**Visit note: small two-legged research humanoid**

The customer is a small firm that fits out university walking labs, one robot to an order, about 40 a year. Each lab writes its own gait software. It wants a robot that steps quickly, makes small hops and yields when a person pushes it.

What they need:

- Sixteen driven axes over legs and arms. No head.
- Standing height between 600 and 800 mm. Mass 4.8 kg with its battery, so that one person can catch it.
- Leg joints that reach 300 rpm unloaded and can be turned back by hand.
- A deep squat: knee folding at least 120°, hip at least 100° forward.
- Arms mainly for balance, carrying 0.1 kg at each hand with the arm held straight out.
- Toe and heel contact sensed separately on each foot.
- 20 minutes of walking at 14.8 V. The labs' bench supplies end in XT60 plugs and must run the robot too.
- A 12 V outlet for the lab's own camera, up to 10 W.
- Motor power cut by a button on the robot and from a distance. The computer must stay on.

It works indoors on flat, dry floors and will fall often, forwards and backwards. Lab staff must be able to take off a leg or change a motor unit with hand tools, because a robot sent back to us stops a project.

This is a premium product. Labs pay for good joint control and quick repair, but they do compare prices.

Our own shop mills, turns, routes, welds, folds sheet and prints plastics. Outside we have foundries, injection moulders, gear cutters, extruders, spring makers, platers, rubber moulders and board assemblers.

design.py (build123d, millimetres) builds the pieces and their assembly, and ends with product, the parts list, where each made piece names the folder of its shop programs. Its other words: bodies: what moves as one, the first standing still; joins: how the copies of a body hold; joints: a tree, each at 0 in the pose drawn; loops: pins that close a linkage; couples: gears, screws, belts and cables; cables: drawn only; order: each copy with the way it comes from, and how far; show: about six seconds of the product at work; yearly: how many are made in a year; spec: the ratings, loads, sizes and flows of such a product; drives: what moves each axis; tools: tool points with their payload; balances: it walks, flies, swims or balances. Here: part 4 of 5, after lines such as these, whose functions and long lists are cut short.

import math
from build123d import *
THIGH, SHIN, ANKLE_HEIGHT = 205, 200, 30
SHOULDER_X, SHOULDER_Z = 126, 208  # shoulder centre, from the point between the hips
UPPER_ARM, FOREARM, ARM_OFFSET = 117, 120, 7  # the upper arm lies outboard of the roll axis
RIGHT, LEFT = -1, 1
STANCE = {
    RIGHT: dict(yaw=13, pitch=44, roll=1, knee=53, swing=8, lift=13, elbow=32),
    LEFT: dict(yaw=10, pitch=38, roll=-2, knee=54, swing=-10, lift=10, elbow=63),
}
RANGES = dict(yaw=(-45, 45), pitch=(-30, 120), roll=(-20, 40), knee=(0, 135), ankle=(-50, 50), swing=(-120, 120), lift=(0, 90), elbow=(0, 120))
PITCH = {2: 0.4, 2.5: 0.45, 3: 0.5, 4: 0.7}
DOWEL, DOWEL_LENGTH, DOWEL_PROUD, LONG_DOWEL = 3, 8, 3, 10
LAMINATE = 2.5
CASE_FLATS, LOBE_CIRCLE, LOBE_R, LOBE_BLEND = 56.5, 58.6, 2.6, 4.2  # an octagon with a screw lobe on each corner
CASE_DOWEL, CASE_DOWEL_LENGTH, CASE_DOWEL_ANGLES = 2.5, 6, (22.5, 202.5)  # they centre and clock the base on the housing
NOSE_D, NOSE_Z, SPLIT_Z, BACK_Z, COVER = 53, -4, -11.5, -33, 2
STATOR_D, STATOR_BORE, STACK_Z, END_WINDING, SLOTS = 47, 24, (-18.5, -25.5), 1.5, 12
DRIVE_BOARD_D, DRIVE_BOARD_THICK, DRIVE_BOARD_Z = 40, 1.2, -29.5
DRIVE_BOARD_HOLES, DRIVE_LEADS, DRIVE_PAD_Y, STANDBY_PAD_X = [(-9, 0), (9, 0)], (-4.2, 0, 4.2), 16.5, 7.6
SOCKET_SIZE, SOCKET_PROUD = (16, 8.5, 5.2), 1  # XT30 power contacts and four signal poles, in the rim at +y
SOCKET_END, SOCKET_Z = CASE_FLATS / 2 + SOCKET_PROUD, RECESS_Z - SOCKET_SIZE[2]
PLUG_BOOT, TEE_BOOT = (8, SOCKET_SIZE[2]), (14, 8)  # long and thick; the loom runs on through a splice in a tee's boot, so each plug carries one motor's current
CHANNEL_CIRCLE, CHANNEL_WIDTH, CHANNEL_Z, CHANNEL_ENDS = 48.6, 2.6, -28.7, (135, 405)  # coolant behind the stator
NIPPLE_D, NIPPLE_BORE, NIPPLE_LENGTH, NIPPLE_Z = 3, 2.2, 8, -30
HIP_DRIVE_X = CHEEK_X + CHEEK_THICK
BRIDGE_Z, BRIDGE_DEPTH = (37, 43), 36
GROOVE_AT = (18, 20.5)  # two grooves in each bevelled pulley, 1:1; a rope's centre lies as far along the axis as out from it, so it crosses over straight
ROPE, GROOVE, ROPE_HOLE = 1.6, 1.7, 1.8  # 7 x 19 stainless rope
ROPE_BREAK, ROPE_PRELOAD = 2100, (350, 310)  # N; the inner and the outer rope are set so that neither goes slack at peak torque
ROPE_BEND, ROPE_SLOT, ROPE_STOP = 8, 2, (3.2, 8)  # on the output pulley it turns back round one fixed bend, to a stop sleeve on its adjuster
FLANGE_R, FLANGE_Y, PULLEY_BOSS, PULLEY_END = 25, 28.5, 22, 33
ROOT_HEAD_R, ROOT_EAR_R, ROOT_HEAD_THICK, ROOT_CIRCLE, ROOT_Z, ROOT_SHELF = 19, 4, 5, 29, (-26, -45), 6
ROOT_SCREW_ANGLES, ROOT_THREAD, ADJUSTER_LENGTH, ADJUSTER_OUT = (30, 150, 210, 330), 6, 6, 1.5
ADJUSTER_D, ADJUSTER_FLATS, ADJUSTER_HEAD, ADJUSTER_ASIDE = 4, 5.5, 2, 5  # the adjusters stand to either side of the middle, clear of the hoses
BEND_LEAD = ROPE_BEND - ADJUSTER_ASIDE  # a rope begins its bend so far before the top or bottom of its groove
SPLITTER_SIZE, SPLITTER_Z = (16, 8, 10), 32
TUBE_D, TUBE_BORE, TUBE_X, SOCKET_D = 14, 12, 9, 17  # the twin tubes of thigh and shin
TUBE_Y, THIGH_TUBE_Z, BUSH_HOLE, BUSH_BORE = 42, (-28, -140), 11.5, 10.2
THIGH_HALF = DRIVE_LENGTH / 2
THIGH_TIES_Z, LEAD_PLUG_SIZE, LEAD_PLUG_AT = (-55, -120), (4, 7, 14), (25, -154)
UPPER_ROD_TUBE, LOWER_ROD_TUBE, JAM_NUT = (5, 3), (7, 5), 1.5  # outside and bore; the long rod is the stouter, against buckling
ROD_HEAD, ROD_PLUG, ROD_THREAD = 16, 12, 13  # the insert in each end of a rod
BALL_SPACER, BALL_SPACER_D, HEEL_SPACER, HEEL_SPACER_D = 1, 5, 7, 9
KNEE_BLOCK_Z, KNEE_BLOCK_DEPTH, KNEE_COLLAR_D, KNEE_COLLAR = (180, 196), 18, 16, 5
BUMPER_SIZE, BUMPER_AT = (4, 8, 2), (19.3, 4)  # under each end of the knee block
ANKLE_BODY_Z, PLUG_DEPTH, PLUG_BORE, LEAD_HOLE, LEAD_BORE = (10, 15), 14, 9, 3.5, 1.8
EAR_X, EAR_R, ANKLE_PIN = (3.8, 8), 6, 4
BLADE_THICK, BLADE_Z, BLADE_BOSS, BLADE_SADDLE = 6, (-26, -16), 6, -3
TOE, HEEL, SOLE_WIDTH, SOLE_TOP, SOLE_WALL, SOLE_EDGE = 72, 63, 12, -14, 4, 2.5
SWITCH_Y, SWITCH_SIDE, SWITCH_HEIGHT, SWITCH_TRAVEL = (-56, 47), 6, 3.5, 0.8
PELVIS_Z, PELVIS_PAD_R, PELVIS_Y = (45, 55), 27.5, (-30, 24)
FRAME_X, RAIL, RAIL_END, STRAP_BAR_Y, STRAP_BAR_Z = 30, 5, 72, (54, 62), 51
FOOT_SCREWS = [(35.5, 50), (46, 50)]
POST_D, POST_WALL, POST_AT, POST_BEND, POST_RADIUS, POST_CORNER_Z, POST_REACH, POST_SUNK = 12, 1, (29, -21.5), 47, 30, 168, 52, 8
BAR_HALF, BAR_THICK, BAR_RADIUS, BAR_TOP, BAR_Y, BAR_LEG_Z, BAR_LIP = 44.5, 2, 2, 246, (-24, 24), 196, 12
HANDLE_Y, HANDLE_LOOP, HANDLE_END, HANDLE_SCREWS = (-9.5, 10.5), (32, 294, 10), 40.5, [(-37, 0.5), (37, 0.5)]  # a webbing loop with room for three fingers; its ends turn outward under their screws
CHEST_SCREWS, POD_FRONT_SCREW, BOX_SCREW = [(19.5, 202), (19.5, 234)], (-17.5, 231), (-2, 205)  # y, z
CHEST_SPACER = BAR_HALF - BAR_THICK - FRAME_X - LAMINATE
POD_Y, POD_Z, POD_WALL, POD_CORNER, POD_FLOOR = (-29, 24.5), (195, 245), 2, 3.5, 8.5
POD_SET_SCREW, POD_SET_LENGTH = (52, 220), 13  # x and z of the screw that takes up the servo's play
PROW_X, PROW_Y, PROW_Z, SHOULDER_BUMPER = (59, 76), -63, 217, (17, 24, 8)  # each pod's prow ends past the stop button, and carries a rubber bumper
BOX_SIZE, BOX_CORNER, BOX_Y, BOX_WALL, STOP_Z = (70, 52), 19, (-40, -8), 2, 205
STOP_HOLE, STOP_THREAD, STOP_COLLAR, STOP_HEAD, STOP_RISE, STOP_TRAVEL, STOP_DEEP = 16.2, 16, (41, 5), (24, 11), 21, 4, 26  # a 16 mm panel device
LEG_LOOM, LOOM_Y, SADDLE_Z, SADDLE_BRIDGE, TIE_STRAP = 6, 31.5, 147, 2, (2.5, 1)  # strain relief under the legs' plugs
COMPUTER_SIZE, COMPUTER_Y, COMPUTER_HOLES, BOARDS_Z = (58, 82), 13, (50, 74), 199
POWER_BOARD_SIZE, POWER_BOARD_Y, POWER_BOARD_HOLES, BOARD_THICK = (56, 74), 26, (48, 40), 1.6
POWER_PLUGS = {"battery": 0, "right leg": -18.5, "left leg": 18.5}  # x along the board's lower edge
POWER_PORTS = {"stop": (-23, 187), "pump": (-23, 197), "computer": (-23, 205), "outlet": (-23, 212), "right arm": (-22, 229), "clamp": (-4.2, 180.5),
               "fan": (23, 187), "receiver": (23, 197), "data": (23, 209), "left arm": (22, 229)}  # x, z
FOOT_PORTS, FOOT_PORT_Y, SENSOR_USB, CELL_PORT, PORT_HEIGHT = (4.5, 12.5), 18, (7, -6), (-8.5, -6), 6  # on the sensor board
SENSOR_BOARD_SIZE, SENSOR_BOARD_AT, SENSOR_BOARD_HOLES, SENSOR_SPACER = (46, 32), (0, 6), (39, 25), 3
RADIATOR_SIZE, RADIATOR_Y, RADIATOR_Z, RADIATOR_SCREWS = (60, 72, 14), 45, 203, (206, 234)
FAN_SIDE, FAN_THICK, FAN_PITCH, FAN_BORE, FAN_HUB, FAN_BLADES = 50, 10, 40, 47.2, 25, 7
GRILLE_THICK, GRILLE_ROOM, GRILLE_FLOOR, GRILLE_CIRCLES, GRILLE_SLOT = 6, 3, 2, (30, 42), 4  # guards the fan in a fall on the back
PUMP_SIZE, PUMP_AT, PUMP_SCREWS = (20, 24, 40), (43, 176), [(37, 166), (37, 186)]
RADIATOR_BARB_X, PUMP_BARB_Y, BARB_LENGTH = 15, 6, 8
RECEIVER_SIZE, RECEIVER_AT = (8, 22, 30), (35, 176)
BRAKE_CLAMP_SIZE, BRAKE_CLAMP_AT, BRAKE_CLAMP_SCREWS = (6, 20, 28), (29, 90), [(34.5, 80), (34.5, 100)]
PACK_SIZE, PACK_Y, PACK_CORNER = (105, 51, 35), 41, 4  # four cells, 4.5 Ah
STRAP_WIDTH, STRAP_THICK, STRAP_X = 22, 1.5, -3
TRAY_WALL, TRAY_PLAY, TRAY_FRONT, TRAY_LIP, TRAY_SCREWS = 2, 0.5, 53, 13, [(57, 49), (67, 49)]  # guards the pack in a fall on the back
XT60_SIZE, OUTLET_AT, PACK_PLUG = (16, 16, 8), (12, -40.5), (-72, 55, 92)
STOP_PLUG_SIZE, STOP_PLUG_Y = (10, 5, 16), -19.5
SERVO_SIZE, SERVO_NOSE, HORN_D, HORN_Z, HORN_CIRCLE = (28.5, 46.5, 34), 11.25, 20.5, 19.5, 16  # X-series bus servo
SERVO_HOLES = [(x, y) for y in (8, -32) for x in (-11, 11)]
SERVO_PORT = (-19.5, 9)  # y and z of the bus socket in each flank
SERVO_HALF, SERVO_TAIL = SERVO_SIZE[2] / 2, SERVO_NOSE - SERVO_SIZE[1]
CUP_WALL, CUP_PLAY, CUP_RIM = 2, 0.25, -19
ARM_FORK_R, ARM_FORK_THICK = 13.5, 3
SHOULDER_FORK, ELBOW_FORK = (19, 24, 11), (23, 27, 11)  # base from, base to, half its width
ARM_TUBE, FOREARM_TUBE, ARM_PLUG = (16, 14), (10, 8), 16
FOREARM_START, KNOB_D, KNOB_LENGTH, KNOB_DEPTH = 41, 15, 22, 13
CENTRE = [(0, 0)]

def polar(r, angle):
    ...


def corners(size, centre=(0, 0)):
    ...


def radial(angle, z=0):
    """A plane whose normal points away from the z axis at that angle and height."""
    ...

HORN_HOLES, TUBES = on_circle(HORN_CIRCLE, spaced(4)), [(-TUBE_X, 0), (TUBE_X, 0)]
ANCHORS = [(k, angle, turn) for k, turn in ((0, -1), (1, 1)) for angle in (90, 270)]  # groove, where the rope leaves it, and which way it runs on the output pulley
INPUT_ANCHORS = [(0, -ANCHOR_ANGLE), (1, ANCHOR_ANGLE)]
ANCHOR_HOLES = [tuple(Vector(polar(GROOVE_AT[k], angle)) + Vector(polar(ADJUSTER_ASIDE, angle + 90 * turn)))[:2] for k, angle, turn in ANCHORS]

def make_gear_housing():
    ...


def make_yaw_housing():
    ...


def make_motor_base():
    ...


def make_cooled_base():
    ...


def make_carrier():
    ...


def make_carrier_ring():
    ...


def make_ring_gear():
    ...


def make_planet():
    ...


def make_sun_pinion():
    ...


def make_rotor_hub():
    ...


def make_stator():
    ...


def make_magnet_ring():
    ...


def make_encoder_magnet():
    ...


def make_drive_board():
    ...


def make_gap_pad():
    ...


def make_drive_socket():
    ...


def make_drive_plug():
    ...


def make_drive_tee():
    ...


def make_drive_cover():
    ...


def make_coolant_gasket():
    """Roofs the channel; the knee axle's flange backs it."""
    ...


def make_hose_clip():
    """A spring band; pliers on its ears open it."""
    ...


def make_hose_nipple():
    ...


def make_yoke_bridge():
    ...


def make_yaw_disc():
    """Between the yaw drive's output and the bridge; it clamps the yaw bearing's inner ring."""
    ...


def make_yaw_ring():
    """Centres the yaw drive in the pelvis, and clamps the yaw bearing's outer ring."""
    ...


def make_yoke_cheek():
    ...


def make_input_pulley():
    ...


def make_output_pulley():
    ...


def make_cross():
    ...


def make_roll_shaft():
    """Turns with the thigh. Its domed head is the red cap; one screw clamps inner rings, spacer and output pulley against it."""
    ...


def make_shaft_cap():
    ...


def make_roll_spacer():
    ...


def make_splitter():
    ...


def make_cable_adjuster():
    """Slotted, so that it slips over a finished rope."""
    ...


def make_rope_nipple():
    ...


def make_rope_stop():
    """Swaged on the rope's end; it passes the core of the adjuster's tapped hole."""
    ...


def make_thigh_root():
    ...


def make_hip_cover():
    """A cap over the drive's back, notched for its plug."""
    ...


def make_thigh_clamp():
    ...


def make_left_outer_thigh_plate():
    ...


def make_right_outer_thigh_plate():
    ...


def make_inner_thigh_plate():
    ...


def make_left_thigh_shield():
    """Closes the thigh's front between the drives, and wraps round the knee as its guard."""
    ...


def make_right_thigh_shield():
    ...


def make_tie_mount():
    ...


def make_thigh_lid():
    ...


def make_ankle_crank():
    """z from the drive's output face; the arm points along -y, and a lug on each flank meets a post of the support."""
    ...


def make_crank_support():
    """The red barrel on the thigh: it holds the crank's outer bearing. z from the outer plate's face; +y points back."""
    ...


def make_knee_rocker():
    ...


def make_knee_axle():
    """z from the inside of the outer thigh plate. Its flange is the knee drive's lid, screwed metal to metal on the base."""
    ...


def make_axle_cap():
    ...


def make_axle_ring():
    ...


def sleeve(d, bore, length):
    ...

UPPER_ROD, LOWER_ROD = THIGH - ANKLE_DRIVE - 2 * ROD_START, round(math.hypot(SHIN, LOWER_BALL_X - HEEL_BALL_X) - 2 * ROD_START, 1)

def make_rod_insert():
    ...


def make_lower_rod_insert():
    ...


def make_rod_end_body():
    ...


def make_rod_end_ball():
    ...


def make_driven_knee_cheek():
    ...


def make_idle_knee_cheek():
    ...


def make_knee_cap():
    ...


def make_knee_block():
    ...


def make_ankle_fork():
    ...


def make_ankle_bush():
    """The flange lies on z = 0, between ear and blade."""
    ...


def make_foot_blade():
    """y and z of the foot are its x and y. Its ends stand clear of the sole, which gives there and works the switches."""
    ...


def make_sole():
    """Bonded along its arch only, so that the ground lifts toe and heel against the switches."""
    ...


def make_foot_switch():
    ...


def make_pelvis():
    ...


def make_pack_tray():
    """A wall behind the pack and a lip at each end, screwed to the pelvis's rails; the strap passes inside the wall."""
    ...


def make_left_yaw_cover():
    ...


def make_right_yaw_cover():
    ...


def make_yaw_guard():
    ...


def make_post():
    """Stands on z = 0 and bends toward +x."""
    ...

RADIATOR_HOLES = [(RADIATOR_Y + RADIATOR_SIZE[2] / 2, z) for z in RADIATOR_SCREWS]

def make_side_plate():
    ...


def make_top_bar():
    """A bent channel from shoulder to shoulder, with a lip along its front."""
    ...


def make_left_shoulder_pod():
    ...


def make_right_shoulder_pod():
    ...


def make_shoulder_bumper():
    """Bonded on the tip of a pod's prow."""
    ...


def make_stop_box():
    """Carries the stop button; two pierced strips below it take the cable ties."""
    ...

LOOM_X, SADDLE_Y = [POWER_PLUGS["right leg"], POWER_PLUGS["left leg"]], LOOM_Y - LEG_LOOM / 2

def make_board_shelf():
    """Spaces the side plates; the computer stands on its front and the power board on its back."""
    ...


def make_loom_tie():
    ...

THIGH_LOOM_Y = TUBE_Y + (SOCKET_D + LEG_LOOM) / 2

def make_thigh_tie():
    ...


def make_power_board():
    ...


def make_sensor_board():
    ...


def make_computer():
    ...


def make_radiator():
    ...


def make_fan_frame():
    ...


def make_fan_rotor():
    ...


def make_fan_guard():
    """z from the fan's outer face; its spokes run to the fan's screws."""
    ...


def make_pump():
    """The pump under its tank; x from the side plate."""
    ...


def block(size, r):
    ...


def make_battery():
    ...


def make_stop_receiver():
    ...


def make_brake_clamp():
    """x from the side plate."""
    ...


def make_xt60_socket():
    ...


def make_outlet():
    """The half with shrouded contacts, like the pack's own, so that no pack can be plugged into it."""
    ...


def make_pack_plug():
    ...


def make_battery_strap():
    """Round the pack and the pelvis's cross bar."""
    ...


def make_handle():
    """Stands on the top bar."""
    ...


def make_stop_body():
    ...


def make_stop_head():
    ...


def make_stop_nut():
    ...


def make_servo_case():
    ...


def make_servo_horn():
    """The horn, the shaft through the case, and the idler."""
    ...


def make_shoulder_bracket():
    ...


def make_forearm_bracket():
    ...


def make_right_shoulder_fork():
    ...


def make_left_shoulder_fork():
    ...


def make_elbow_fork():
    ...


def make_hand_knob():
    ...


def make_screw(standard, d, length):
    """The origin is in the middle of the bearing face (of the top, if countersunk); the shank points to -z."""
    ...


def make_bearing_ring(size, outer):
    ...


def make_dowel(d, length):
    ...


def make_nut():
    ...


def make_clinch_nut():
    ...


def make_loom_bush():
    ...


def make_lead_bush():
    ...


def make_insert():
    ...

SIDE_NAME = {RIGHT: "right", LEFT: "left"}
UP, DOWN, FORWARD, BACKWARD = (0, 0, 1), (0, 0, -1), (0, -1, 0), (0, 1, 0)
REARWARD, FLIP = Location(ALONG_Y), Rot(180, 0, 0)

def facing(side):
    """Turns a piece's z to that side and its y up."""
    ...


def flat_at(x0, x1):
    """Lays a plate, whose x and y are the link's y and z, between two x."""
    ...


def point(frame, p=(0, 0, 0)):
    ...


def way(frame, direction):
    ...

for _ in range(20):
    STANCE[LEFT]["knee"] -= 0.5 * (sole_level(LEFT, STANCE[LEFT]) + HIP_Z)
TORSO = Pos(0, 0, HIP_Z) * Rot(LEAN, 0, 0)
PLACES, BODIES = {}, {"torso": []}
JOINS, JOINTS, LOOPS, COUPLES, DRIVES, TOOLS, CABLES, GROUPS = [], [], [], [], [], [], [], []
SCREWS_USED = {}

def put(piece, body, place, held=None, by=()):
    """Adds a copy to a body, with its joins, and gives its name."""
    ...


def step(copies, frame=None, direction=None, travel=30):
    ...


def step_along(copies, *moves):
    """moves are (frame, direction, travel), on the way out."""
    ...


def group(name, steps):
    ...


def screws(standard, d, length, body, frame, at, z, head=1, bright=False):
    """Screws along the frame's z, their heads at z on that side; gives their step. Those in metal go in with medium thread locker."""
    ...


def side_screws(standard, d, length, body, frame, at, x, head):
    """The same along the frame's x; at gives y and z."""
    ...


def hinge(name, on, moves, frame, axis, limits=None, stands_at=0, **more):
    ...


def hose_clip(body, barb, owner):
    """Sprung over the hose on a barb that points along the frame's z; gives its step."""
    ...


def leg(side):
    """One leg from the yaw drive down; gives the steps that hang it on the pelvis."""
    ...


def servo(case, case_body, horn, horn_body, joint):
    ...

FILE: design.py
def arm(side):
    """Gives the step that sets the post, and those that fit the shoulder pod and hang the arm on it."""
    name, stance, out = SIDE_NAME[side], STANCE[side], (side, 0, 0)
    body = {link: f"{name} {link}" for link in ("shoulder link", "upper arm", "forearm")}
    shoulder = TORSO * Pos(side * SHOULDER_X, 0, SHOULDER_Z) * Rot(-stance["swing"], 0, 0)
    upper = shoulder * Rot(0, -side * stance["lift"], 0)
    elbow = upper * Pos(side * ARM_OFFSET, 0, -UPPER_ARM)
    fore = elbow * Rot(-stance["elbow"], 0, 0)
    swing = hinge(f"{name} shoulder pitch", "torso", body["shoulder link"], shoulder, (-1, 0, 0), RANGES["swing"], stance["swing"])
    lift = hinge(f"{name} shoulder roll", body["shoulder link"], body["upper arm"], upper, (0, -side, 0), RANGES["lift"], stance["lift"], after={swing: 45})  # it hangs straight only ahead of the hip
    bend = hinge(f"{name} elbow", body["upper arm"], body["forearm"], fore, (-1, 0, 0), RANGES["elbow"], stance["elbow"])
    first = TORSO * Pos(side * (BAR_HALF + SERVO_HALF), 0, SHOULDER_Z) * facing(side) * Rot(0, 0, 180)
    first_horn = shoulder * Pos(side * (BAR_HALF + SERVO_HALF - SHOULDER_X), 0, 0) * facing(side)
    second, second_horn = shoulder * Location(Plane((0, 0, 0), (0, 0, side), BACKWARD)), upper * REARWARD
    third, third_horn = fore * facing(side), elbow * facing(side) * Rot(0, 0, 180)
    pod = put(f"{name.title()} shoulder pod", "torso", TORSO)
    post = put("Post", "torso", TORSO * Pos(side * POST_AT[0], POST_AT[1], PELVIS_Z[1] - POST_SUNK) * Rot(0, 0, 90 - 90 * side), "glue", "Pelvis-1")
    pod_group = group(f"{name} pod", [
        step(pod), step(put("Shoulder bumper", "torso", TORSO * Pos(side * sum(PROW_X) / 2, PROW_Y, PROW_Z) * Location(Plane.XZ), "glue", pod), TORSO, FORWARD, 8),
        step(servo(first, "torso", first_horn, body["shoulder link"], swing), first, DOWN, 42), screws("ISO7380", 2.5, 6, "torso", first, SERVO_HOLES, SERVO_HALF + POD_WALL),
        screws("TAPPING", 2.9, POD_SET_LENGTH, "torso", TORSO * REARWARD, [(-side * POD_SET_SCREW[0], POD_SET_SCREW[1])], -SERVO_SIZE[0] / 2 - POD_SET_LENGTH, -1, bright=True)])
    along_post = side * math.sin(math.radians(POST_BEND)), 0, math.cos(math.radians(POST_BEND))  # the pod slides off its post, and then its servo comes out
    pod_steps = [step(pod_group, TORSO, along_post, 30), side_screws("ISO4762", 3, 30, "torso", TORSO, CHEST_SCREWS, side * (BAR_HALF + POD_FLOOR), side),
                 side_screws("ISO4762", 3, 12, "torso", TORSO, [POD_FRONT_SCREW], side * (BAR_HALF + POD_FLOOR), side)]
    cup_screws = lambda frame, link: [screws("ISO7380", 2.5, 6, body[link], frame, SERVO_HOLES[2:], end * (SERVO_HALF + CUP_WALL), end, bright=True) for end in (RIGHT, LEFT)]
    outside = HORN_Z + ARM_FORK_THICK
    fork_screws = lambda frame: [screws("ISO4762", 2, 5, body["upper arm"], frame, HORN_HOLES, outside), screws("ISO7380", 3, 8, body["upper arm"], frame, CENTRE, -outside, -1, bright=True)]
    forks = [put(f"{name.title()} shoulder fork", body["upper arm"], second_horn), put("Elbow fork", body["upper arm"], third_horn)]
    bracket = put("Forearm bracket", body["forearm"], third)
    tube = put("Forearm tube", body["forearm"], fore * Pos(0, 0, -FOREARM_START) * FLIP, "glue", bracket)
    forearm = group(body["forearm"], [
        step(bracket), step(servo(third, body["forearm"], third_horn, body["upper arm"], bend), fore, UP, 15), *cup_screws(third, "forearm"), step(tube, fore, DOWN, 20),
        step(put("Hand knob", body["forearm"], fore * Pos(0, 0, KNOB_LENGTH - FOREARM) * FLIP, "press", tube), fore, DOWN, 18)])
    upper_arm = group(body["upper arm"], [
        step(forks[0]), step(put("Upper arm tube", body["upper arm"], upper * Pos(side * ARM_OFFSET, 0, -SHOULDER_FORK[1]) * FLIP, "glue", forks), upper, DOWN, 20), step(forks[1], upper, DOWN, 20),
        step(forearm, upper, DOWN, 35), *fork_screws(third_horn)])
    TOOLS.append({"on": f"Hand knob-{len(TOOLS) + 1}", "at": point(fore, (0, 0, -FOREARM)), "payload_kg": 0.1})
    arm_cables(side, shoulder, upper, fore, body)
    return step(post, TORSO, UP, 15), pod_steps + [
        step(put("Shoulder bracket", body["shoulder link"], second), shoulder, out, 10), screws("ISO4762", 2, 6, body["shoulder link"], first_horn, HORN_HOLES, HORN_Z + 4),
        step(servo(second, body["shoulder link"], second_horn, body["upper arm"], lift), shoulder, out, 20), *cup_screws(second, "shoulder link"),
        step(upper_arm, upper, DOWN, 35), *fork_screws(second_horn)]


def pump_barb(end):
    return TORSO * Pos(-FRAME_X - LAMINATE - PUMP_SIZE[0] / 2, PUMP_AT[0] + end * PUMP_BARB_Y, PUMP_AT[1] - PUMP_SIZE[2] / 2) * FLIP


def radiator_barb(end):
    return TORSO * Pos(end * RADIATOR_BARB_X, RADIATOR_Y + RADIATOR_SIZE[2] / 2, RADIATOR_Z - RADIATOR_SIZE[1] / 2) * FLIP

def chest():
    """The frame above the pelvis with all that it carries; gives its group."""
    on = lambda piece, place, held=None, by=(): put(piece, "torso", TORSO * place, held, by)
    plate_x, leg_x = FRAME_X + LAMINATE, BAR_HALF - BAR_THICK
    shelf, plates = on("Board shelf", Location()), {side: on("Side plate", flat_at(side * FRAME_X, side * plate_x)) for side in (RIGHT, LEFT)}
    computer, power = Pos(0, COMPUTER_Y, BOARDS_Z) * Location(Plane.XZ), Pos(0, POWER_BOARD_Y, BOARDS_Z) * REARWARD
    radiator = Pos(0, RADIATOR_Y, RADIATOR_Z) * REARWARD
    fan, button = radiator * Pos(0, 0, RADIATOR_SIZE[2]), Pos(0, BOX_Y[0], STOP_Z) * Location(Plane.XZ)
    steps = [step(shelf)] + [step([on("Insert M3", Pos(side * FRAME_X, y, z) * facing(side), "press", shelf) for y, z in CHEST_SCREWS], TORSO, (side, 0, 0), 10) for side in (RIGHT, LEFT)]  # melted in
    steps += [
        step(on("Computer", computer), TORSO, FORWARD, 15), screws("TAPPING", 2.2, 6.5, "torso", TORSO * computer, corners(COMPUTER_HOLES), BOARD_THICK),
        step(on("Power board", power), TORSO, BACKWARD, 15), screws("TAPPING", 2.2, 6.5, "torso", TORSO * power, corners(POWER_BOARD_HOLES), BOARD_THICK),
        step(group("pump plate", [step(plates[RIGHT]), step(pump := on("Pump", Pos(-plate_x, *PUMP_AT)), TORSO, (-1, 0, 0), 10), side_screws("ISO7380", 3, 8, "torso", TORSO, PUMP_SCREWS, -FRAME_X, LEFT),
                                  *[hose_clip("torso", pump_barb(end), pump) for end in (RIGHT, LEFT)]]), TORSO, (-1, 0, 0), 15),
        step(group("clamp plate", [step(plates[LEFT]), step(on("Brake clamp", Pos(FRAME_X, *BRAKE_CLAMP_AT)), TORSO, (-1, 0, 0), 10),
                                   side_screws("ISO7380", 3, 8, "torso", TORSO, BRAKE_CLAMP_SCREWS, plate_x, LEFT)]), TORSO, (1, 0, 0), 15),
        step(on("Stop receiver", Pos(plate_x + RECEIVER_SIZE[0] / 2, RECEIVER_AT[0], RECEIVER_AT[1] - RECEIVER_SIZE[2] / 2), "glue", plates[LEFT]), TORSO, (1, 0, 0), 10),
        step(group("cooler", [step(cooler := on("Radiator", radiator)), *[hose_clip("torso", radiator_barb(end), cooler) for end in (RIGHT, LEFT)], step([on("Fan frame", fan), put("Fan rotor", "fan", TORSO * fan)], TORSO, BACKWARD, 10),
                              step(on("Fan guard", fan * Pos(0, 0, FAN_THICK)), TORSO, BACKWARD, 10),
                              screws("ISO7380", 3, 18, "torso", TORSO * fan, corners((FAN_PITCH, FAN_PITCH)), FAN_THICK + GRILLE_FLOOR)]), TORSO, BACKWARD, 25),
        step(on("Cross spacer", Pos(0, *BOX_SCREW) * flat_at(-FRAME_X, FRAME_X)), TORSO, FORWARD, 15),
    ]
    hinge("fan", "torso", "fan", TORSO * fan, UP)
    box = on("Stop box", Location())
    JOINTS.append({"name": "stop button", "type": "slide", "on": "torso", "moves": "stop button", "at": point(TORSO * button), "axis": way(TORSO, BACKWARD), "range": [0, STOP_TRAVEL], "holds_by": ["Stop button head-1", "Stop button body-1"]})  # it latches inside
    steps.append(step(group("stop box", [
        step(box), step([on("Stop button body", button), put("Stop button head", "stop button", TORSO * button)], TORSO, FORWARD, 30), step(on("Stop button nut", button * Pos(0, 0, -BOX_WALL)), TORSO, BACKWARD, 35),
        step(on("Outlet", Pos(*OUTLET_AT, STOP_Z + BOX_SIZE[1] / 2), "glue", box), TORSO, UP, 10),
        step(on("Stop plug", Pos(0, STOP_PLUG_Y, STOP_Z - BOX_SIZE[1] / 2 - STOP_PLUG_SIZE[2]), "glue", box), TORSO, DOWN, 10)]), TORSO, FORWARD, 20))
    steps += [side_screws("ISO7380", 3, 12, "torso", TORSO, [BOX_SCREW], side * BOX_SIZE[0] / 2, side) for side in (RIGHT, LEFT)]
    bar = on("Top bar", Location())
    nuts = [step(on("Clinch nut M3", Pos(side * leg_x, *POD_FRONT_SCREW) * facing(-side), "press", bar), TORSO, (-side, 0, 0), 6) for side in (RIGHT, LEFT)]
    nuts.append(step([on("Clinch nut M3", Pos(x, y, BAR_TOP - BAR_THICK) * FLIP, "press", bar) for x, y in HANDLE_SCREWS], TORSO, DOWN, 6))
    steps.append(step(group("top bar", [step(bar), *nuts]), TORSO, UP, 60))
    steps.append(step([on("Chest spacer", Pos(0, y, z) * flat_at(side * plate_x, side * leg_x)) for side in (RIGHT, LEFT) for y, z in CHEST_SCREWS], TORSO, BACKWARD, 45))
    steps += [side_screws("ISO7380", 3, 8, "torso", TORSO, RADIATOR_HOLES, side * plate_x, side) for side in (RIGHT, LEFT)]
    return group("chest", steps)


def robot():
    """Lays out the whole robot; gives the steps of its final assembly."""
    pelvis = put("Pelvis", "torso", TORSO)
    legs, arms = [leg(side) for side in (RIGHT, LEFT)], [arm(side) for side in (RIGHT, LEFT)]
    sensor = TORSO * Pos(*SENSOR_BOARD_AT, PELVIS_Z[1])
    steps = [step(pelvis), *legs[0][0], *legs[1][0],
             step([put("Board spacer", "torso", sensor * Pos(u, v, 0)) for u, v in corners(SENSOR_BOARD_HOLES)], TORSO, UP, 10),
             step(put("Sensor board", "torso", sensor * Pos(0, 0, SENSOR_SPACER)), TORSO, UP, 10), screws("ISO7380", 2.5, 10, "torso", sensor, corners(SENSOR_BOARD_HOLES), SENSOR_SPACER + BOARD_THICK),
             arms[0][0], arms[1][0], step(chest(), TORSO, UP, 200),
             *[side_screws("ISO7380", 3, 8, "torso", TORSO, FOOT_SCREWS, side * (FRAME_X + LAMINATE), side) for side in (RIGHT, LEFT)],
             *arms[0][1], *arms[1][1], *legs[0][1], *legs[1][1], *legs[0][2], *legs[1][2]]
    pack = put("Battery", "torso", TORSO * Pos(0, PACK_Y + PACK_SIZE[1] / 2, PELVIS_Z[1]))
    pair = [put(piece, "torso", TORSO * Pos(*PACK_PLUG) * Rot(0, 0, -90)) for piece in ("Pack plug", "XT60 socket")]
    JOINS.append([*pair, "press"])  # their sprung contacts hold them
    shelf_ties = [put("Loom tie", "torso", TORSO * Pos(x, LOOM_Y, SADDLE_Z), "tie", "Board shelf-1") for x in LOOM_X]
    steps += [step(put("Pack tray", "torso", TORSO), TORSO, BACKWARD, 30), *[side_screws("ISO7380", 3, 8, "torso", TORSO, TRAY_SCREWS, side * (FRAME_X + LAMINATE), side) for side in (RIGHT, LEFT)]]
    lifted_out = step_along([pack, pair[0]], (TORSO, UP, PACK_SIZE[2] + 2), (TORSO, BACKWARD, 50))
    steps += [{"put": shelf_ties, "in_place": "tied"}, lifted_out, step(pair[1], TORSO, (1, 0, 0), 8), {"put": [put("Battery strap", "torso", TORSO * Pos(STRAP_X, 0, 0), "tie", [pack, pelvis])], "in_place": "wound"},
              step(put("Handle", "torso", TORSO), TORSO, UP, 30), screws("ISO7380", 3, 6, "torso", TORSO, HANDLE_SCREWS, BAR_TOP + STRAP_THICK)]
    torso_cables()
    return steps


# ================================================================ cables
SLEEVE, SHEATH, RED_WIRE, ORANGE_WIRE, YELLOW_WIRE, BLACK_WIRE, STEEL_ROPE = "black rubber", "#4a4c4e rubber", "#8e2a22 rubber", "#e8861a rubber", "#e0b020 rubber", "#151516 rubber", "stainless steel"
HOSE, DROP, SIGNAL = 4.5, 4.5, 1.4  # outside diameters; a drop lead feeds one drive through 2 x 0.75 mm2


def via(body, frame, *points, side=1):
    """Places on a cable's way, in a link's frame, mirrored for the right side; a fourth entry is the cable's direction there."""
    return [(body, Vector(point(frame, (side * p[0], p[1], p[2]))), Vector(way(frame, (side * p[3][0], *p[3][1:]))) if p[3:] else None) for p in points]


def back_along(places):
    return [(body, at, heading and -heading) for body, at, heading in places[::-1]]


def cable(d, finish, places, **ratings):
    """Where no direction is given, the cable runs as the circle through that place and its neighbours does."""
    through = []
    for k, (body, at, heading) in enumerate(places):
        if heading is None:
            come, go = at - places[max(k - 1, 0)][1], places[min(k + 1, len(places) - 1)][1] - at
            heading = come * go.length ** 2 + go * come.length ** 2 if come.length and go.length else come + go
        through.append([body, [round(v, 2) for v in at], [round(v, 4) for v in heading.normalized()]])
    CABLES.append({"d": d, "finish": finish, **ratings, "through": through})


def wound(body, frame, k, start, end):
    """A hip rope in groove k of a pulley."""
    turn = math.copysign(90, end - start)
    return via(body, frame, *[(*polar(GROOVE_AT[k], a), GROOVE_AT[k], (*polar(1, a + turn), 0)) for a in (start, (start + end) / 2, end)])


def hip_ropes(turn, pulley_body, rear, thigh_body, end):
    """Two opposed ropes, each from its nipple in the input pulley across to its stop sleeve on the adjuster's head."""
    # They are bought finished and pre-stretched, with nipple and stop swaged on.
    crossing, lead, tail = 90 + 90 * end, 4, FLANGE_Y + ROOT_HEAD_THICK + ADJUSTER_OUT + ADJUSTER_HEAD + ROPE_STOP[1]
    for k, anchor in INPUT_ANCHORS:
        way_round = 1 if anchor > 0 else -1
        leaves = crossing + 90 * way_round
        at = ANCHOR_HOLES[ANCHORS.index((k, leaves % 360, way_round))]
        bend_starts = leaves - way_round * math.degrees(math.asin(BEND_LEAD / GROOVE_AT[k]))
        cable(ROPE, STEEL_ROPE, wound(pulley_body, turn, k, anchor, way_round * lead) + wound(thigh_body, rear, k, crossing + way_round * lead, bend_starts)
              + via(thigh_body, rear, (*at, GROOVE_AT[k] + ROPE_BEND, UP), (*at, tail, UP)), breaking_newtons=ROPE_BREAK, preload_newtons=ROPE_PRELOAD[k])


def drive_leads(case, body):
    """The winding's three sleeved ends, 0.75 mm2 each, run straight into the board. The socket's bare, stamped tails are soldered in it."""
    for u, finish, tail in zip(DRIVE_LEADS, (RED_WIRE, YELLOW_WIRE, BLACK_WIRE), (1.2, 0.8, 1.2)):
        cable(1.6, finish, via(body, case, (u, -DRIVE_PAD_Y, STACK_Z[1] - END_WINDING), (u, -DRIVE_PAD_Y, DRIVE_BOARD_Z)))
        cable(tail, "brass", via(body, case, (u, SOCKET_END - SOCKET_SIZE[1], BACK_Z + 1.6), (u, DRIVE_PAD_Y, BACK_Z + 1.6)))


def port(name, *points, pin=0):
    """A lead's way from its socket on the power board."""
    x, z = POWER_PORTS[name]
    return via("torso", TORSO, (x, POWER_BOARD_Y + BOARD_THICK + PORT_HEIGHT, z + pin, BACKWARD), *points)


def power_plug(name, aside=0):
    return via("torso", TORSO, (POWER_PLUGS[name] + aside, LOOM_Y, BOARDS_Z - POWER_BOARD_SIZE[1] / 2 + 8, DOWN))


(PLUG_END, PLUG_Z), (TEE_END, TEE_Z) = [(SOCKET_END + length, SOCKET_Z + thick / 2) for length, thick in (PLUG_BOOT, TEE_BOOT)]
KNEE_HOSES, FLOWS = {}, []


def leg_cables(side, frames, body, yaw_case, ankle_case, knee_case):
    torso = lambda *points: via("torso", TORSO, *points, side=side)
    link = lambda name, *points: via(body[name], frames[name], *points, side=side)
    plug_x, tube_end = HIP_DRIVE_X - PLUG_Z, THIGH_TUBE_Z[1]
    down_tube = lambda x, y, sag=7: link("thigh", (x, y + sag, 34), (x, y, -4, DOWN), (x, y, tube_end + 2, DOWN))

    # power, bus and standby supply: one finished harness, laid on from outside, with a tee or a plug at each drive
    over = [(33, 22, 123), (58, 13, 120), (84, 7, 117), (106, 2, 108)] if side == RIGHT else [(32, 20, 122), (56, -3, 119), (73, -27, 109)]
    cable(LEG_LOOM, SLEEVE, power_plug(f"{SIDE_NAME[side]} leg") + torso((LOOM_X[1], LOOM_Y, SADDLE_Z - 2, DOWN), *over) + via("torso", yaw_case, (0, TEE_END - 4, SOCKET_Z)))
    # A bow with slack for the whole yaw. Boot and splitter are moulded with their outlets along it, so it flexes on 3.5 diameters or more.
    boot_z = SOCKET_Z + LEG_LOOM / 2
    if side == RIGHT:
        outlet, under = (-4, TEE_END - 1, boot_z, (2, 1, 0)), [(127, -26, 81), (117, -44, 61), (93, -42, 42)]
    else:  # it leaves the boot's flank and bows outward, clear of the raised thigh
        outlet, under = (SOCKET_SIZE[0] / 2 - 1, TEE_END - 7, boot_z, (5, 3, 3)), [(103, -45, 76), (109, -44, 56), (101, -35, 40)]
    cable(LEG_LOOM, SHEATH, via("torso", yaw_case, outlet) + torso(*under) + link("yoke", (-3, -BRIDGE_DEPTH / 2 - SPLITTER_SIZE[1], SPLITTER_Z + LEG_LOOM / 2, (-12, 6, -1))))
    for end, arch, finishes in ((-1, 43, (ORANGE_WIRE, RED_WIRE, YELLOW_WIRE)), (1, 48, (RED_WIRE, BLACK_WIRE, BLACK_WIRE))):
        for k, finish in enumerate(finishes):  # plus and minus of 1.5 mm2, and the three signal cores in one sleeve
            cable(2.4, finish, link("yoke", (end * SPLITTER_SIZE[0] / 2, -22.5, SPLITTER_Z + 7.5 - 2.5 * k), (end * 24, -24, 42.5 - 2.5 * k), (end * 42, -24, arch - 2.5 * k), (end * 57, -17, arch - 1 - 2.5 * k),
                                    (end * plug_x, -SOCKET_SIZE[0] / 2, (TEE_END if end > 0 else PLUG_END) - 1.5 - 2.5 * k)))
    cable(LEG_LOOM, SLEEVE, link("yoke", (HIP_DRIVE_X - TEE_Z, SOCKET_SIZE[0] / 2, TEE_END - 5, BACKWARD), (52, 38, 35), (20, 72, 26))
          + link("thigh", (-TUBE_X, THIGH_LOOM_Y + 9, 30), (-TUBE_X, THIGH_LOOM_Y, -10, DOWN), (-TUBE_X, THIGH_LOOM_Y, tube_end + 4, DOWN), (-1, 46, -160))
          + via(body["thigh"], knee_case, (side * 4, TEE_END, TEE_Z, (0, -1, -0.4))))
    cable(DROP, SLEEVE, via(body["thigh"], knee_case, (-side * 3, TEE_END - 4, SOCKET_Z + TEE_BOOT[1], UP)) + link("thigh", (-7, 12, -165)) + via(body["thigh"], ankle_case, (0, PLUG_END, PLUG_Z, FORWARD)))

    # coolant: both hoses hang in a loop behind the hip, with slack for its whole range, and pass down the outer tube to the knee drive's nipples
    nipple = lambda angle: via(body["thigh"], knee_case * Location(radial(angle, NIPPLE_Z)), (0, 0, CASE_FLATS / 2 + NIPPLE_LENGTH, DOWN))
    top, rear = CHANNEL_ENDS[::-side]
    mouths = [point(knee_case * Location(radial(angle, NIPPLE_Z)), (0, 0, CHANNEL_CIRCLE / 2)) for angle in CHANNEL_ENDS]
    FLOWS.append({"of": "water", "bar": 0.3, "in": mouths[0], "out": mouths[1], "bore": 2})
    KNEE_HOSES[side] = (torso((66, 58, 60), (71, 79, 41), (78, 92, 13)) + down_tube(TUBE_X, TUBE_Y - 2.6, 20) + link("thigh", (11, 25, -153.5, FORWARD), (12.5, 14.5, -154, FORWARD)) + nipple(top),
                        torso((70, 90, 38), (78, 98, 11)) + down_tube(TUBE_X, TUBE_Y + 2.6, 20) + link("thigh", (11, 48, -168), (12.5, 50, -191, DOWN)) + nipple(rear))

    # toe and heel switches: from the sensor board through the inner thigh tube to a plug; from there a loop crosses the knee on its axis, so that no bend draws it tight
    plug_u, (plug_y, plug_z), plug_half = LEAD_PLUG_SIZE[0] / 2 - THIGH_HALF, LEAD_PLUG_AT, LEAD_PLUG_SIZE[2] / 2
    for end, y, x in zip((1, -1), SWITCH_Y, FOOT_PORTS):
        board = (x, FOOT_PORT_Y, PELVIS_Z[1] + SENSOR_SPACER + BOARD_THICK + PORT_HEIGHT, UP)
        cable(SIGNAL, BLACK_WIRE, torso(board, (x + 8, 15, 73 + end), (32, 16, 73 + end), (48, 32, 67 + end), (61 + end, 48, 52), (64 + end, 68, 24)) + down_tube(1.5 * end - TUBE_X, TUBE_Y)
              + link("thigh", (end - 11, 38, -147), (plug_u, plug_y + LEAD_PLUG_SIZE[1] / 2, plug_z + plug_half - 3 + end, FORWARD)))
        cable(SIGNAL, BLACK_WIRE, link("thigh", (plug_u, plug_y - LEAD_PLUG_SIZE[1] / 2, plug_z - plug_half + 3 + end, FORWARD), (-20, 8 + end, -163), (-30, 3 + end, -180), (end - 36, 0, -THIGH))
              + link("shin", (end - 36, 22, KNEE_BLOCK_Z[1] + 4), (end - 26, 5, KNEE_BLOCK_Z[1] + 11 + end), (end * TUBE_X - 8, 0, KNEE_BLOCK_Z[1] + 12 + 2 * end), (end * TUBE_X, 0, KNEE_BLOCK_Z[1] + 2, DOWN),
                     (end * TUBE_X, 0, 50, DOWN), (end * (TUBE_X + 2), 0, ANKLE_BODY_Z[1] + 2, DOWN), (end * (TUBE_X + 2), 0, ANKLE_BODY_Z[0], DOWN))
              + link("foot", (end * 15, 0.2 * y, -5), (end * 7, 0.65 * y, -6), (0, y, SOLE_TOP, DOWN), (0, y, BLADE_Z[0] + SWITCH_TRAVEL + SWITCH_HEIGHT, DOWN)))


def arm_cables(side, shoulder, upper, fore, body):
    """One four-core bus: power board, pitch servo, sleeved loop, roll servo, elbow servo."""
    torso = lambda *points: via("torso", TORSO, *points, side=side)
    (along, across), flank = SERVO_PORT, SERVO_SIZE[0] / 2
    cable(4, BLACK_WIRE, port(f"{SIDE_NAME[side]} arm") + torso((29, 40, 227), (37, 32, 222), (39, 15, 223), (BAR_HALF + 1, 3, SHOULDER_Z + 20)))
    cable(7, SLEEVE, torso((BAR_HALF - 3, 1, SHOULDER_Z + 19), (39.5, 8, 205), (44, 10, 178), (52, 12, 156), (63, 13, 138), (83, 14, 130), (104, 14, 142))
          + via(body["shoulder link"], shoulder, (-14, 10, -40), (along, across, -flank), side=side))
    for k in (-1, 1):  # the supply pair and the bus pair
        cable(1.8, BLACK_WIRE, via(body["shoulder link"], shoulder, (along + k, across + 3, flank, (0, 1, 1)), (k - 18, 24, 15), (k - 8, 29, -6), side=side)
              + via(body["upper arm"], upper, (ARM_OFFSET + k, 10.5, -48, DOWN), (ARM_OFFSET + k, 10.5, -66, DOWN), side=side) + via(body["forearm"], fore, (across + k, 32, 14), (across + k, 36, -12), (across + k, flank, along, FORWARD), side=side))


def torso_cables():
    torso = lambda *points: via("torso", TORSO, *points)
    (plug_x, plug_y, plug_z), length, box_top = PACK_PLUG, XT60_SIZE[1], STOP_Z + BOX_SIZE[1] / 2
    for end, finish in ((1, RED_WIRE), (-1, BLACK_WIRE)):
        y, x = plug_y + 3.6 * end, OUTLET_AT[0] + 2 * end
        cable(3.5, finish, torso((-PACK_SIZE[0] / 2, y, 74, (-1, 0, 0)), (plug_x - length, y, 74, (-1, 0, 0)), (plug_x - length - 11, y, 85, UP), (plug_x - length, y, plug_z + 4, (1, 0, 0))))
        cable(3.5, finish, power_plug("battery", 3.6 * end) + torso((3.6 * end - 2, 38, 130), (-22, y - 4, 100), (plug_x + length, y, plug_z + 4, (-1, 0, 0))))
        cable(1.8, finish, port("outlet", (-15, 42, 206 + end), (end - 8, 42, 165), (end - 4, 24, 132), (x - 6, -1, 142), (x - 2, -4.5, 186), (x + 1, -22, 208), (x, OUTLET_AT[1] + 11, box_top, UP), pin=end))
        cable(1.8, finish, port("clamp", (end + 1, 42, 172), (end + 8, 40, 140), (FRAME_X - 5, BRAKE_CLAMP_AT[0] + 2 * end, 116), (FRAME_X - 3, BRAKE_CLAMP_AT[0] + 2 * end, BRAKE_CLAMP_AT[1] + BRAKE_CLAMP_SIZE[2] / 2, DOWN), pin=end))
        box_floor = STOP_Z - BOX_SIZE[1] / 2
        cable(SIGNAL, RED_WIRE, port("stop", (end - 21, 41, 180), (end - 11, 41, 152), (end - 9, 22, 126), (end - 4, -8, 132), (2 * end, STOP_PLUG_Y, box_floor - STOP_PLUG_SIZE[2], UP), pin=end))
        cable(SIGNAL, RED_WIRE, torso((end, STOP_PLUG_Y, box_floor, UP), (end, STOP_PLUG_Y, STOP_Z - 5.5, UP)))
        cable(1.2, finish, port("fan", (23 + end, 41, 181), (23 + end, 42, 168), (23 + end, 53, 162), (21 + end, 64, 168), (20 + end, 64, RADIATOR_Z - FAN_SIDE / 2), pin=end))
        cable(1.2, finish, port("pump", (-27, 39, 201 + end), (-36, 37, 203 + end), (-42 - end, 35, PUMP_AT[1] + PUMP_SIZE[2] / 2, DOWN), pin=end))
    usb = lambda x: (x, COMPUTER_Y - 5, BOARDS_Z - COMPUTER_SIZE[1] / 2, UP)
    board_top = PELVIS_Z[1] + SENSOR_SPACER + BOARD_THICK + PORT_HEIGHT
    cable(2.4, BLACK_WIRE, port("computer", (-17, 41.5, 199), (-13, 41.5, 165), (-13, 25, 140), usb(-14)))
    cable(2.4, BLACK_WIRE, port("data", (17, 41.5, 203), (11, 41.5, 165), (12, 25, 140), usb(14)))
    cable(2.4, RED_WIRE, torso((*SENSOR_USB, board_top, UP), (-5, 2, 110), usb(0)))
    cable(3, ORANGE_WIRE, torso((*CELL_PORT, board_top, (0, -1, 0.3)), (-4, -19, 60), (12, -17, 62), (26.5, 0, 62), (27, 25, 63), (25, PACK_Y, 64)))
    cable(2, BLACK_WIRE, port("receiver", (27, 39.5, 201), (35, 37, 200), (37, 35, RECEIVER_AT[1] + RECEIVER_SIZE[2] / 2, DOWN)))

    # one loop of water and inhibited glycol: pump, right knee, left knee, radiator, pump; each hose is stretched over its barb, under a spring clip
    pump, radiator = (lambda end, barb=barb: via("torso", barb(end), (0, 0, BARB_LENGTH, UP)) for barb in (pump_barb, radiator_barb))
    cable(HOSE, SLEEVE, pump(-1) + torso((-48, 35, 115), (-58, 41, 84)) + KNEE_HOSES[RIGHT][0])
    cable(HOSE, SLEEVE, back_along(KNEE_HOSES[RIGHT][1]) + torso((-36, 70, 41.5), (0, 68, 41.5), (36, 70, 41.5)) + KNEE_HOSES[LEFT][1])
    cable(HOSE, SLEEVE, radiator(LEFT) + torso((17, 53, 122), (32, 55, 99), (53, 55, 93), (63, 55, 78)) + KNEE_HOSES[LEFT][0])
    cable(HOSE, SLEEVE, radiator(RIGHT) + torso((-RADIATOR_BARB_X, 52, 148, DOWN), (-29, 50.5, 134, (-1, 0, 0))) + back_along(pump(1)))


FINAL_STEPS = robot()
SHIN_TUBE, THIGH_TUBE = KNEE_BLOCK_Z[1] - 1 - ANKLE_BODY_Z[1], THIGH_TUBE_Z[0] - THIGH_TUBE_Z[1]
UPPER_TUBE, LOWER_TUBE = UPPER_ARM - SHOULDER_FORK[1] - ELBOW_FORK[1], FOREARM - KNOB_LENGTH + KNOB_DEPTH - FOREARM_START


def copies(piece, shape):
    return [place * shape for place in PLACES[piece]]


def screw_copies(piece):
    return copies(piece, make_screw(*SCREWS_USED[piece][1:]))


if __name__ == "__main__":
    assembly = Compound(children=[
        *copies("Pelvis", make_pelvis()),  # Pelvis
        *copies("Gear housing", make_gear_housing()),  # Gear housing
        *copies("Carrier", make_carrier()),  # Carrier
        *copies("Ring gear", make_ring_gear()),  # Ring gear
        *copies("Rotor hub", make_rotor_hub()),  # Rotor hub
        *copies("Sun pinion", make_sun_pinion()),  # Sun pinion
        *copies("Motor base", make_motor_base()),  # Motor base
        *copies("Planet", make_planet()),  # Planet
        *copies("Carrier ring", make_carrier_ring()),  # Carrier ring
        *copies("Drive board", make_drive_board()),  # Drive board
        *copies("Cooled base", make_cooled_base()),  # Cooled base
        *copies("Right outer thigh plate", make_right_outer_thigh_plate()),  # Right outer thigh plate
        *copies("Left outer thigh plate", make_left_outer_thigh_plate()),  # Left outer thigh plate
        *copies("Inner thigh plate", make_inner_thigh_plate()),  # Inner thigh plate
        *copies("Knee axle", make_knee_axle()),  # Knee axle
        *copies("Thigh root", make_thigh_root()),  # Thigh root
        *copies("Thigh clamp", make_thigh_clamp()),  # Thigh clamp
        *copies("Right thigh shield", make_right_thigh_shield()),  # Right thigh shield
        *copies("Thigh lid", make_thigh_lid()),  # Thigh lid
        *copies("Yaw housing", make_yaw_housing()),  # Yaw housing
        *copies("Yaw ring", make_yaw_ring()),  # Yaw ring
        *copies("Yaw disc", make_yaw_disc()),  # Yaw disc
        *copies("Crank support", make_crank_support()),  # Crank support
        *copies("Axle cap", make_axle_cap()),  # Axle cap
        *copies("Pack tray", make_pack_tray()),  # Pack tray
        *copies("Coolant gasket", make_coolant_gasket()),  # Coolant gasket
        *copies("Drive cover", make_drive_cover()),  # Drive cover
        *copies("Foot blade", make_foot_blade()),  # Foot blade
        *copies("Ankle fork", make_ankle_fork()),  # Ankle fork
        *copies("Sole", make_sole()),  # Sole
        *copies("Knee block", make_knee_block()),  # Knee block
        *copies("Idle knee cheek", make_idle_knee_cheek()),  # Idle knee cheek
        *copies("Axle ring", make_axle_ring()),  # Axle ring
        *copies("Driven knee cheek", make_driven_knee_cheek()),  # Driven knee cheek
        *copies("Knee cap", make_knee_cap()),  # Knee cap
        *copies("Knee rocker", make_knee_rocker()),  # Knee rocker
        *copies("Rod insert", make_rod_insert()),  # Rod insert
        *copies("Lower rod insert", make_lower_rod_insert()),  # Lower rod insert
        *copies("Shaft cap", make_shaft_cap()),  # Shaft cap
        *copies("Ankle crank", make_ankle_crank()),  # Ankle crank
        *copies("Cross", make_cross()),  # Cross
        *copies("Roll shaft", make_roll_shaft()),  # Roll shaft
        *copies("Output pulley", make_output_pulley()),  # Output pulley
        *copies("Roll spacer", make_roll_spacer()),  # Roll spacer
        *copies("Yoke bridge", make_yoke_bridge()),  # Yoke bridge
        *copies("Input pulley", make_input_pulley()),  # Input pulley
        *copies("Yoke cheek", make_yoke_cheek()),  # Yoke cheek
        *copies("Hip cover", make_hip_cover()),  # Hip cover
        *copies("Right yaw cover", make_right_yaw_cover()),  # Right yaw cover
        *copies("Yaw guard", make_yaw_guard()),  # Yaw guard
        *copies("Left thigh shield", make_left_thigh_shield()),  # Left thigh shield
        *copies("Left yaw cover", make_left_yaw_cover()),  # Left yaw cover
        *copies("Right shoulder pod", make_right_shoulder_pod()),  # Right shoulder pod
        *copies("Post", make_post()),  # Post
        *copies("Right shoulder fork", make_right_shoulder_fork()),  # Right shoulder fork
        *copies("Elbow fork", make_elbow_fork()),  # Elbow fork
        *copies("Forearm bracket", make_forearm_bracket()),  # Forearm bracket
        *copies("Hand knob", make_hand_knob()),  # Hand knob

        *copies("Shoulder bracket", make_shoulder_bracket()),  # Shoulder bracket
        *copies("Left shoulder pod", make_left_shoulder_pod()),  # Left shoulder pod
        *copies("Left shoulder fork", make_left_shoulder_fork()),  # Left shoulder fork
        *copies("Sensor board", make_sensor_board()),  # Sensor board
        *copies("Board shelf", make_board_shelf()),  # Board shelf
        *copies("Side plate", make_side_plate()),  # Side plate
        *copies("Power board", make_power_board()),  # Power board
        *copies("Stop box", make_stop_box()),  # Stop box
        *copies("Top bar", make_top_bar()),  # Top bar
        *copies("Shoulder bumper", make_shoulder_bumper()),  # Shoulder bumper
        *copies("Fan guard", make_fan_guard()),  # Fan guard
        *copies("Magnet ring", make_magnet_ring()),  # Magnet ring
        *copies("Encoder magnet", make_encoder_magnet()),  # Encoder magnet
        *copies("Stator", make_stator()),  # Stator
        *copies("Dowel 3x8", make_dowel(DOWEL, DOWEL_LENGTH)),  # Dowel 3x8
        *copies("Drive socket", make_drive_socket()),  # Drive socket
        *copies("Drive plug", make_drive_plug()),  # Drive plug
        *copies("Drive tee", make_drive_tee()),  # Drive tee
        *copies("Gap pad", make_gap_pad()),  # Gap pad
        *copies("Dowel 3x10", make_dowel(DOWEL, LONG_DOWEL)),  # Dowel 3x10
        *copies("Dowel 2.5x6", make_dowel(CASE_DOWEL, CASE_DOWEL_LENGTH)),  # Dowel 2.5x6
        *copies("Hose clip", make_hose_clip()),  # Hose clip
        *copies("Rope nipple", make_rope_nipple()),  # Rope nipple
        *copies("Rope stop", make_rope_stop()),  # Rope stop
        *copies("Knee bumper", block(BUMPER_SIZE, 0.4)),  # Knee bumper
        *copies("Lead plug", block(LEAD_PLUG_SIZE, 0.5)),  # Lead plug
        *copies("Thigh tie", make_thigh_tie()),  # Thigh tie
        *copies("Brake clamp", make_brake_clamp()),  # Brake clamp
        *copies("Outlet", make_outlet()),  # Outlet
        *copies("Stop plug", block(STOP_PLUG_SIZE, 1)),  # Stop plug
        *copies("Hose nipple", make_hose_nipple()),  # Hose nipple
        *copies("Thigh tube", sleeve(TUBE_D, TUBE_BORE, THIGH_TUBE)),  # Thigh tube
        *copies("Loom bush", make_loom_bush()),  # Loom bush
        *copies("Tie mount", make_tie_mount()),  # Tie mount
        *copies("Ankle pin", make_dowel(ANKLE_PIN, 2 * EAR_X[1])),  # Ankle pin
        *copies("Lead bush", make_lead_bush()),  # Lead bush
        *copies("Foot switch", make_foot_switch()),  # Foot switch
        *copies("Shin tube", sleeve(TUBE_D, TUBE_BORE, SHIN_TUBE)),  # Shin tube
        *copies("Ankle bush", make_ankle_bush()),  # Ankle bush
        *copies("Ball spacer", sleeve(BALL_SPACER_D, 3.2, BALL_SPACER)),  # Ball spacer
        *copies("Lower rod tube", sleeve(*LOWER_ROD_TUBE, LOWER_ROD - 2 * ROD_HEAD)),  # Lower rod tube
        *copies("Jam nut M3", make_nut()),  # Jam nut M3
        *copies("Rod end body", make_rod_end_body()),  # Rod end body
        *copies("Rod end ball", make_rod_end_ball()),  # Rod end ball
        *copies("Heel spacer", sleeve(HEEL_SPACER_D, 3.2, HEEL_SPACER)),  # Heel spacer
        *copies("Upper rod tube", sleeve(*UPPER_ROD_TUBE, UPPER_ROD - 2 * ROD_HEAD)),  # Upper rod tube
        *copies("Cable adjuster", make_cable_adjuster()),  # Cable adjuster
        *copies("Splitter", make_splitter()),  # Splitter
        *copies("Servo case", make_servo_case()),  # Servo case
        *copies("Servo horn", make_servo_horn()),  # Servo horn
        *copies("Forearm tube", sleeve(*FOREARM_TUBE, LOWER_TUBE)),  # Forearm tube
        *copies("Upper arm tube", sleeve(*ARM_TUBE, UPPER_TUBE)),  # Upper arm tube
        *copies("Board spacer", sleeve(5, 2.7, SENSOR_SPACER)),  # Board spacer
        *copies("Insert M3", make_insert()),  # Insert M3
        *copies("Computer", make_computer()),  # Computer
        *copies("Pump", make_pump()),  # Pump
        *copies("Stop receiver", make_stop_receiver()),  # Stop receiver
        *copies("Radiator", make_radiator()),  # Radiator
        *copies("Fan frame", make_fan_frame()),  # Fan frame
        *copies("Fan rotor", make_fan_rotor()),  # Fan rotor
        *copies("Cross spacer", sleeve(6, 3, 2 * FRAME_X)),  # Cross spacer
        *copies("Stop button body", make_stop_body()),  # Stop button body
        *copies("Stop button head", make_stop_head()),  # Stop button head
        *copies("Stop button nut", make_stop_nut()),  # Stop button nut
        *copies("XT60 socket", make_xt60_socket()),  # XT60 socket
        *copies("Clinch nut M3", make_clinch_nut()),  # Clinch nut M3
        *copies("Chest spacer", sleeve(6, 3.2, CHEST_SPACER)),  # Chest spacer
        *copies("Battery", make_battery()),  # Battery
        *copies("Pack plug", make_pack_plug()),  # Pack plug
        *copies("Loom tie", make_loom_tie()),  # Loom tie
        *copies("Battery strap", make_battery_strap()),  # Battery strap
        *copies("Handle", make_handle()),  # Handle
        *copies("Bearing 6702 inner ring", make_bearing_ring("6702", outer=False)),  # Bearing 6702 inner ring
        *copies("Bearing 6702 outer ring", make_bearing_ring("6702", outer=True)),  # Bearing 6702 outer ring
        *copies("Bearing 6705 inner ring", make_bearing_ring("6705", outer=False)),  # Bearing 6705 inner ring
        *copies("Bearing 6705 outer ring", make_bearing_ring("6705", outer=True)),  # Bearing 6705 outer ring
        *copies("Bearing 6800 inner ring", make_bearing_ring("6800", outer=False)),  # Bearing 6800 inner ring
        *copies("Bearing 6800 outer ring", make_bearing_ring("6800", outer=True)),  # Bearing 6800 outer ring
        *copies("Bearing 684 inner ring", make_bearing_ring("684", outer=False)),  # Bearing 684 inner ring
        *copies("Bearing 684 outer ring", make_bearing_ring("684", outer=True)),  # Bearing 684 outer ring
        *copies("Bearing 694 inner ring", make_bearing_ring("694", outer=False)),  # Bearing 694 inner ring
        *copies("Bearing 694 outer ring", make_bearing_ring("694", outer=True)),  # Bearing 694 outer ring
        *copies("Bearing 6802 inner ring", make_bearing_ring("6802", outer=False)),  # Bearing 6802 inner ring
        *copies("Bearing 6802 outer ring", make_bearing_ring("6802", outer=True)),  # Bearing 6802 outer ring
        *copies("Bearing MR128 inner ring", make_bearing_ring("MR128", outer=False)),  # Bearing MR128 inner ring
        *copies("Bearing MR128 outer ring", make_bearing_ring("MR128", outer=True)),  # Bearing MR128 outer ring
        *copies("Bearing RAU3005 inner ring", make_bearing_ring("RAU3005", outer=False)),  # Bearing RAU3005 inner ring
        *copies("Bearing RAU3005 outer ring", make_bearing_ring("RAU3005", outer=True)),  # Bearing RAU3005 outer ring
        *screw_copies("Button screw M2.5x10"),  # Button screw M2.5x10
        *screw_copies("Button screw M2.5x6"),  # Button screw M2.5x6
        *screw_copies("Button screw M2.5x6 bright"),  # Button screw M2.5x6 bright
        *screw_copies("Button screw M2.5x8"),  # Button screw M2.5x8
        *screw_copies("Button screw M3x12"),  # Button screw M3x12
        *screw_copies("Button screw M3x18"),  # Button screw M3x18
        *screw_copies("Button screw M3x25"),  # Button screw M3x25
        *screw_copies("Button screw M3x6"),  # Button screw M3x6
        *screw_copies("Button screw M3x8"),  # Button screw M3x8
        *screw_copies("Button screw M3x8 bright"),  # Button screw M3x8 bright
        *screw_copies("Cap screw M2.5x12"),  # Cap screw M2.5x12
        *screw_copies("Cap screw M2.5x8"),  # Cap screw M2.5x8
        *screw_copies("Cap screw M2x5"),  # Cap screw M2x5
        *screw_copies("Cap screw M2x6"),  # Cap screw M2x6
        *screw_copies("Cap screw M3x10"),  # Cap screw M3x10
        *screw_copies("Cap screw M3x12"),  # Cap screw M3x12
        *screw_copies("Cap screw M3x18"),  # Cap screw M3x18
        *screw_copies("Cap screw M3x30"),  # Cap screw M3x30
        *screw_copies("Countersunk screw M2x5"),  # Countersunk screw M2x5
        *screw_copies("Countersunk screw M3x10"),  # Countersunk screw M3x10
        *screw_copies("Countersunk screw M3x18"),  # Countersunk screw M3x18
        *screw_copies("Countersunk screw M4x10"),  # Countersunk screw M4x10
        *screw_copies("Pan screw M2x5"),  # Pan screw M2x5
        *screw_copies("Tapping screw 2.2x6.5"),  # Tapping screw 2.2x6.5
        *screw_copies("Tapping screw 2.2x6.5 bright"),  # Tapping screw 2.2x6.5 bright
        *screw_copies("Tapping screw 2.9x13 bright"),  # Tapping screw 2.9x13 bright
        *screw_copies("Tapping screw 2.9x9.5"),  # Tapping screw 2.9x9.5
        *screw_copies("Tapping screw 2.9x9.5 bright"),  # Tapping screw 2.9x9.5 bright
    ])

# ================================================================ product
BLACK, RED, GREY, NYLON, CARBON = "#1d1e21 anodised aluminium", "#8c1420 anodised aluminium", "#7d7f80 anodised aluminium", "#232427 plastic", "#1a1b1d plastic"
AL_6061, AL_7075, LAMINATED, GEAR_STEEL = "aluminium 6061-T6", "aluminium 7075-T6", "phenolic laminate", "case-hardening steel 16MnCr5"
MADE = {
    (AL_6061, BLACK): ["Gear housing", "Yaw housing", "Yaw ring", "Motor base", "Cooled base", "Yoke bridge", "Yoke cheek", "Thigh clamp", "Knee block"],
    (AL_7075, BLACK): ["Driven knee cheek", "Idle knee cheek", "Ankle fork", "Rod insert", "Lower rod insert", "Knee axle", "Cross", "Thigh root", "Pelvis"],
    (AL_7075, RED): ["Roll shaft", "Ankle crank", "Crank support", "Knee rocker", "Knee cap"],
    (AL_7075, GREY): ["Input pulley", "Output pulley", "Foot blade"],
    (AL_7075, "aluminium"): ["Carrier", "Carrier ring", "Rotor hub", "Shaft cap", "Axle cap", "Axle ring", "Roll spacer", "Yaw disc"],
    ("aluminium 6061-T4", BLACK): ["Post"],
    ("aluminium 5052-H32", "aluminium"): ["Top bar"],
    (GEAR_STEEL, "steel"): ["Sun pinion", "Planet"],
    ("alloy steel 42CrMo4", "steel"): ["Ring gear"],
    (LAMINATED, CARBON): ["Right outer thigh plate", "Left outer thigh plate", "Inner thigh plate", "Thigh lid", "Side plate", "Yaw guard"],
    ("rubber EPDM", "black rubber"): ["Coolant gasket"],
    ("rubber NR", "#3a3c3d rubber"): ["Sole", "Hand knob", "Shoulder bumper"],
    ("PA12", NYLON): ["Drive cover", "Left yaw cover", "Right yaw cover", "Hip cover", "Left thigh shield", "Right thigh shield", "Left shoulder pod", "Right shoulder pod", "Stop box", "Board shelf", "Pack tray",
                      "Fan guard", "Shoulder bracket", "Forearm bracket", "Left shoulder fork", "Right shoulder fork", "Elbow fork"],
    ("FR4", "green"): ["Drive board"],
    ("FR4", "black plastic"): ["Power board", "Sensor board"],
}


def bought(name, material, finish, grams, threads=()):
    return {"bought": name, "material": material, "finish": finish, "grams": grams, **({"threads": list(threads)} if threads else {})}


def thread(d, start, end, male=False, pitch=None):
    return {"male": male, "d": d, "pitch": pitch or PITCH[d], "from": list(start), "to": list(end)}


def carbon_tube(d, bore, length):
    return bought(f"carbon fibre tube {d} x {bore}, cut to {length:g}", "carbon fibre", CARBON, round(math.pi / 4 * (d * d - bore * bore) * length * 1.55e-3, 1))


MOTOR = "frameless outer-rotor brushless motor 53 x 7, 12 slots, 14 poles, rated 0.39 N m at 10 A, peak 1.17 N m at 30 A"
SERVO = "bus servo 28.5 x 46.5 x 34 with idler, 12 V, 1.4 A, 1.5 N m, 12-bit absolute encoder"
STOP = "emergency stop button 16 mm, 24 mm head, yellow collar, twist release, 1 NC"
ROD_END, FAN = "ball link, male M3 shank, 3 mm ball bore, 1.7 kN", "axial fan 50 x 50 x 10, 12 V 1.2 W, 18 m3/h"
PACK = "lithium polymer pack 14.8 V 4.5 Ah 30 C, with XT60 lead, protection board and thermistor"
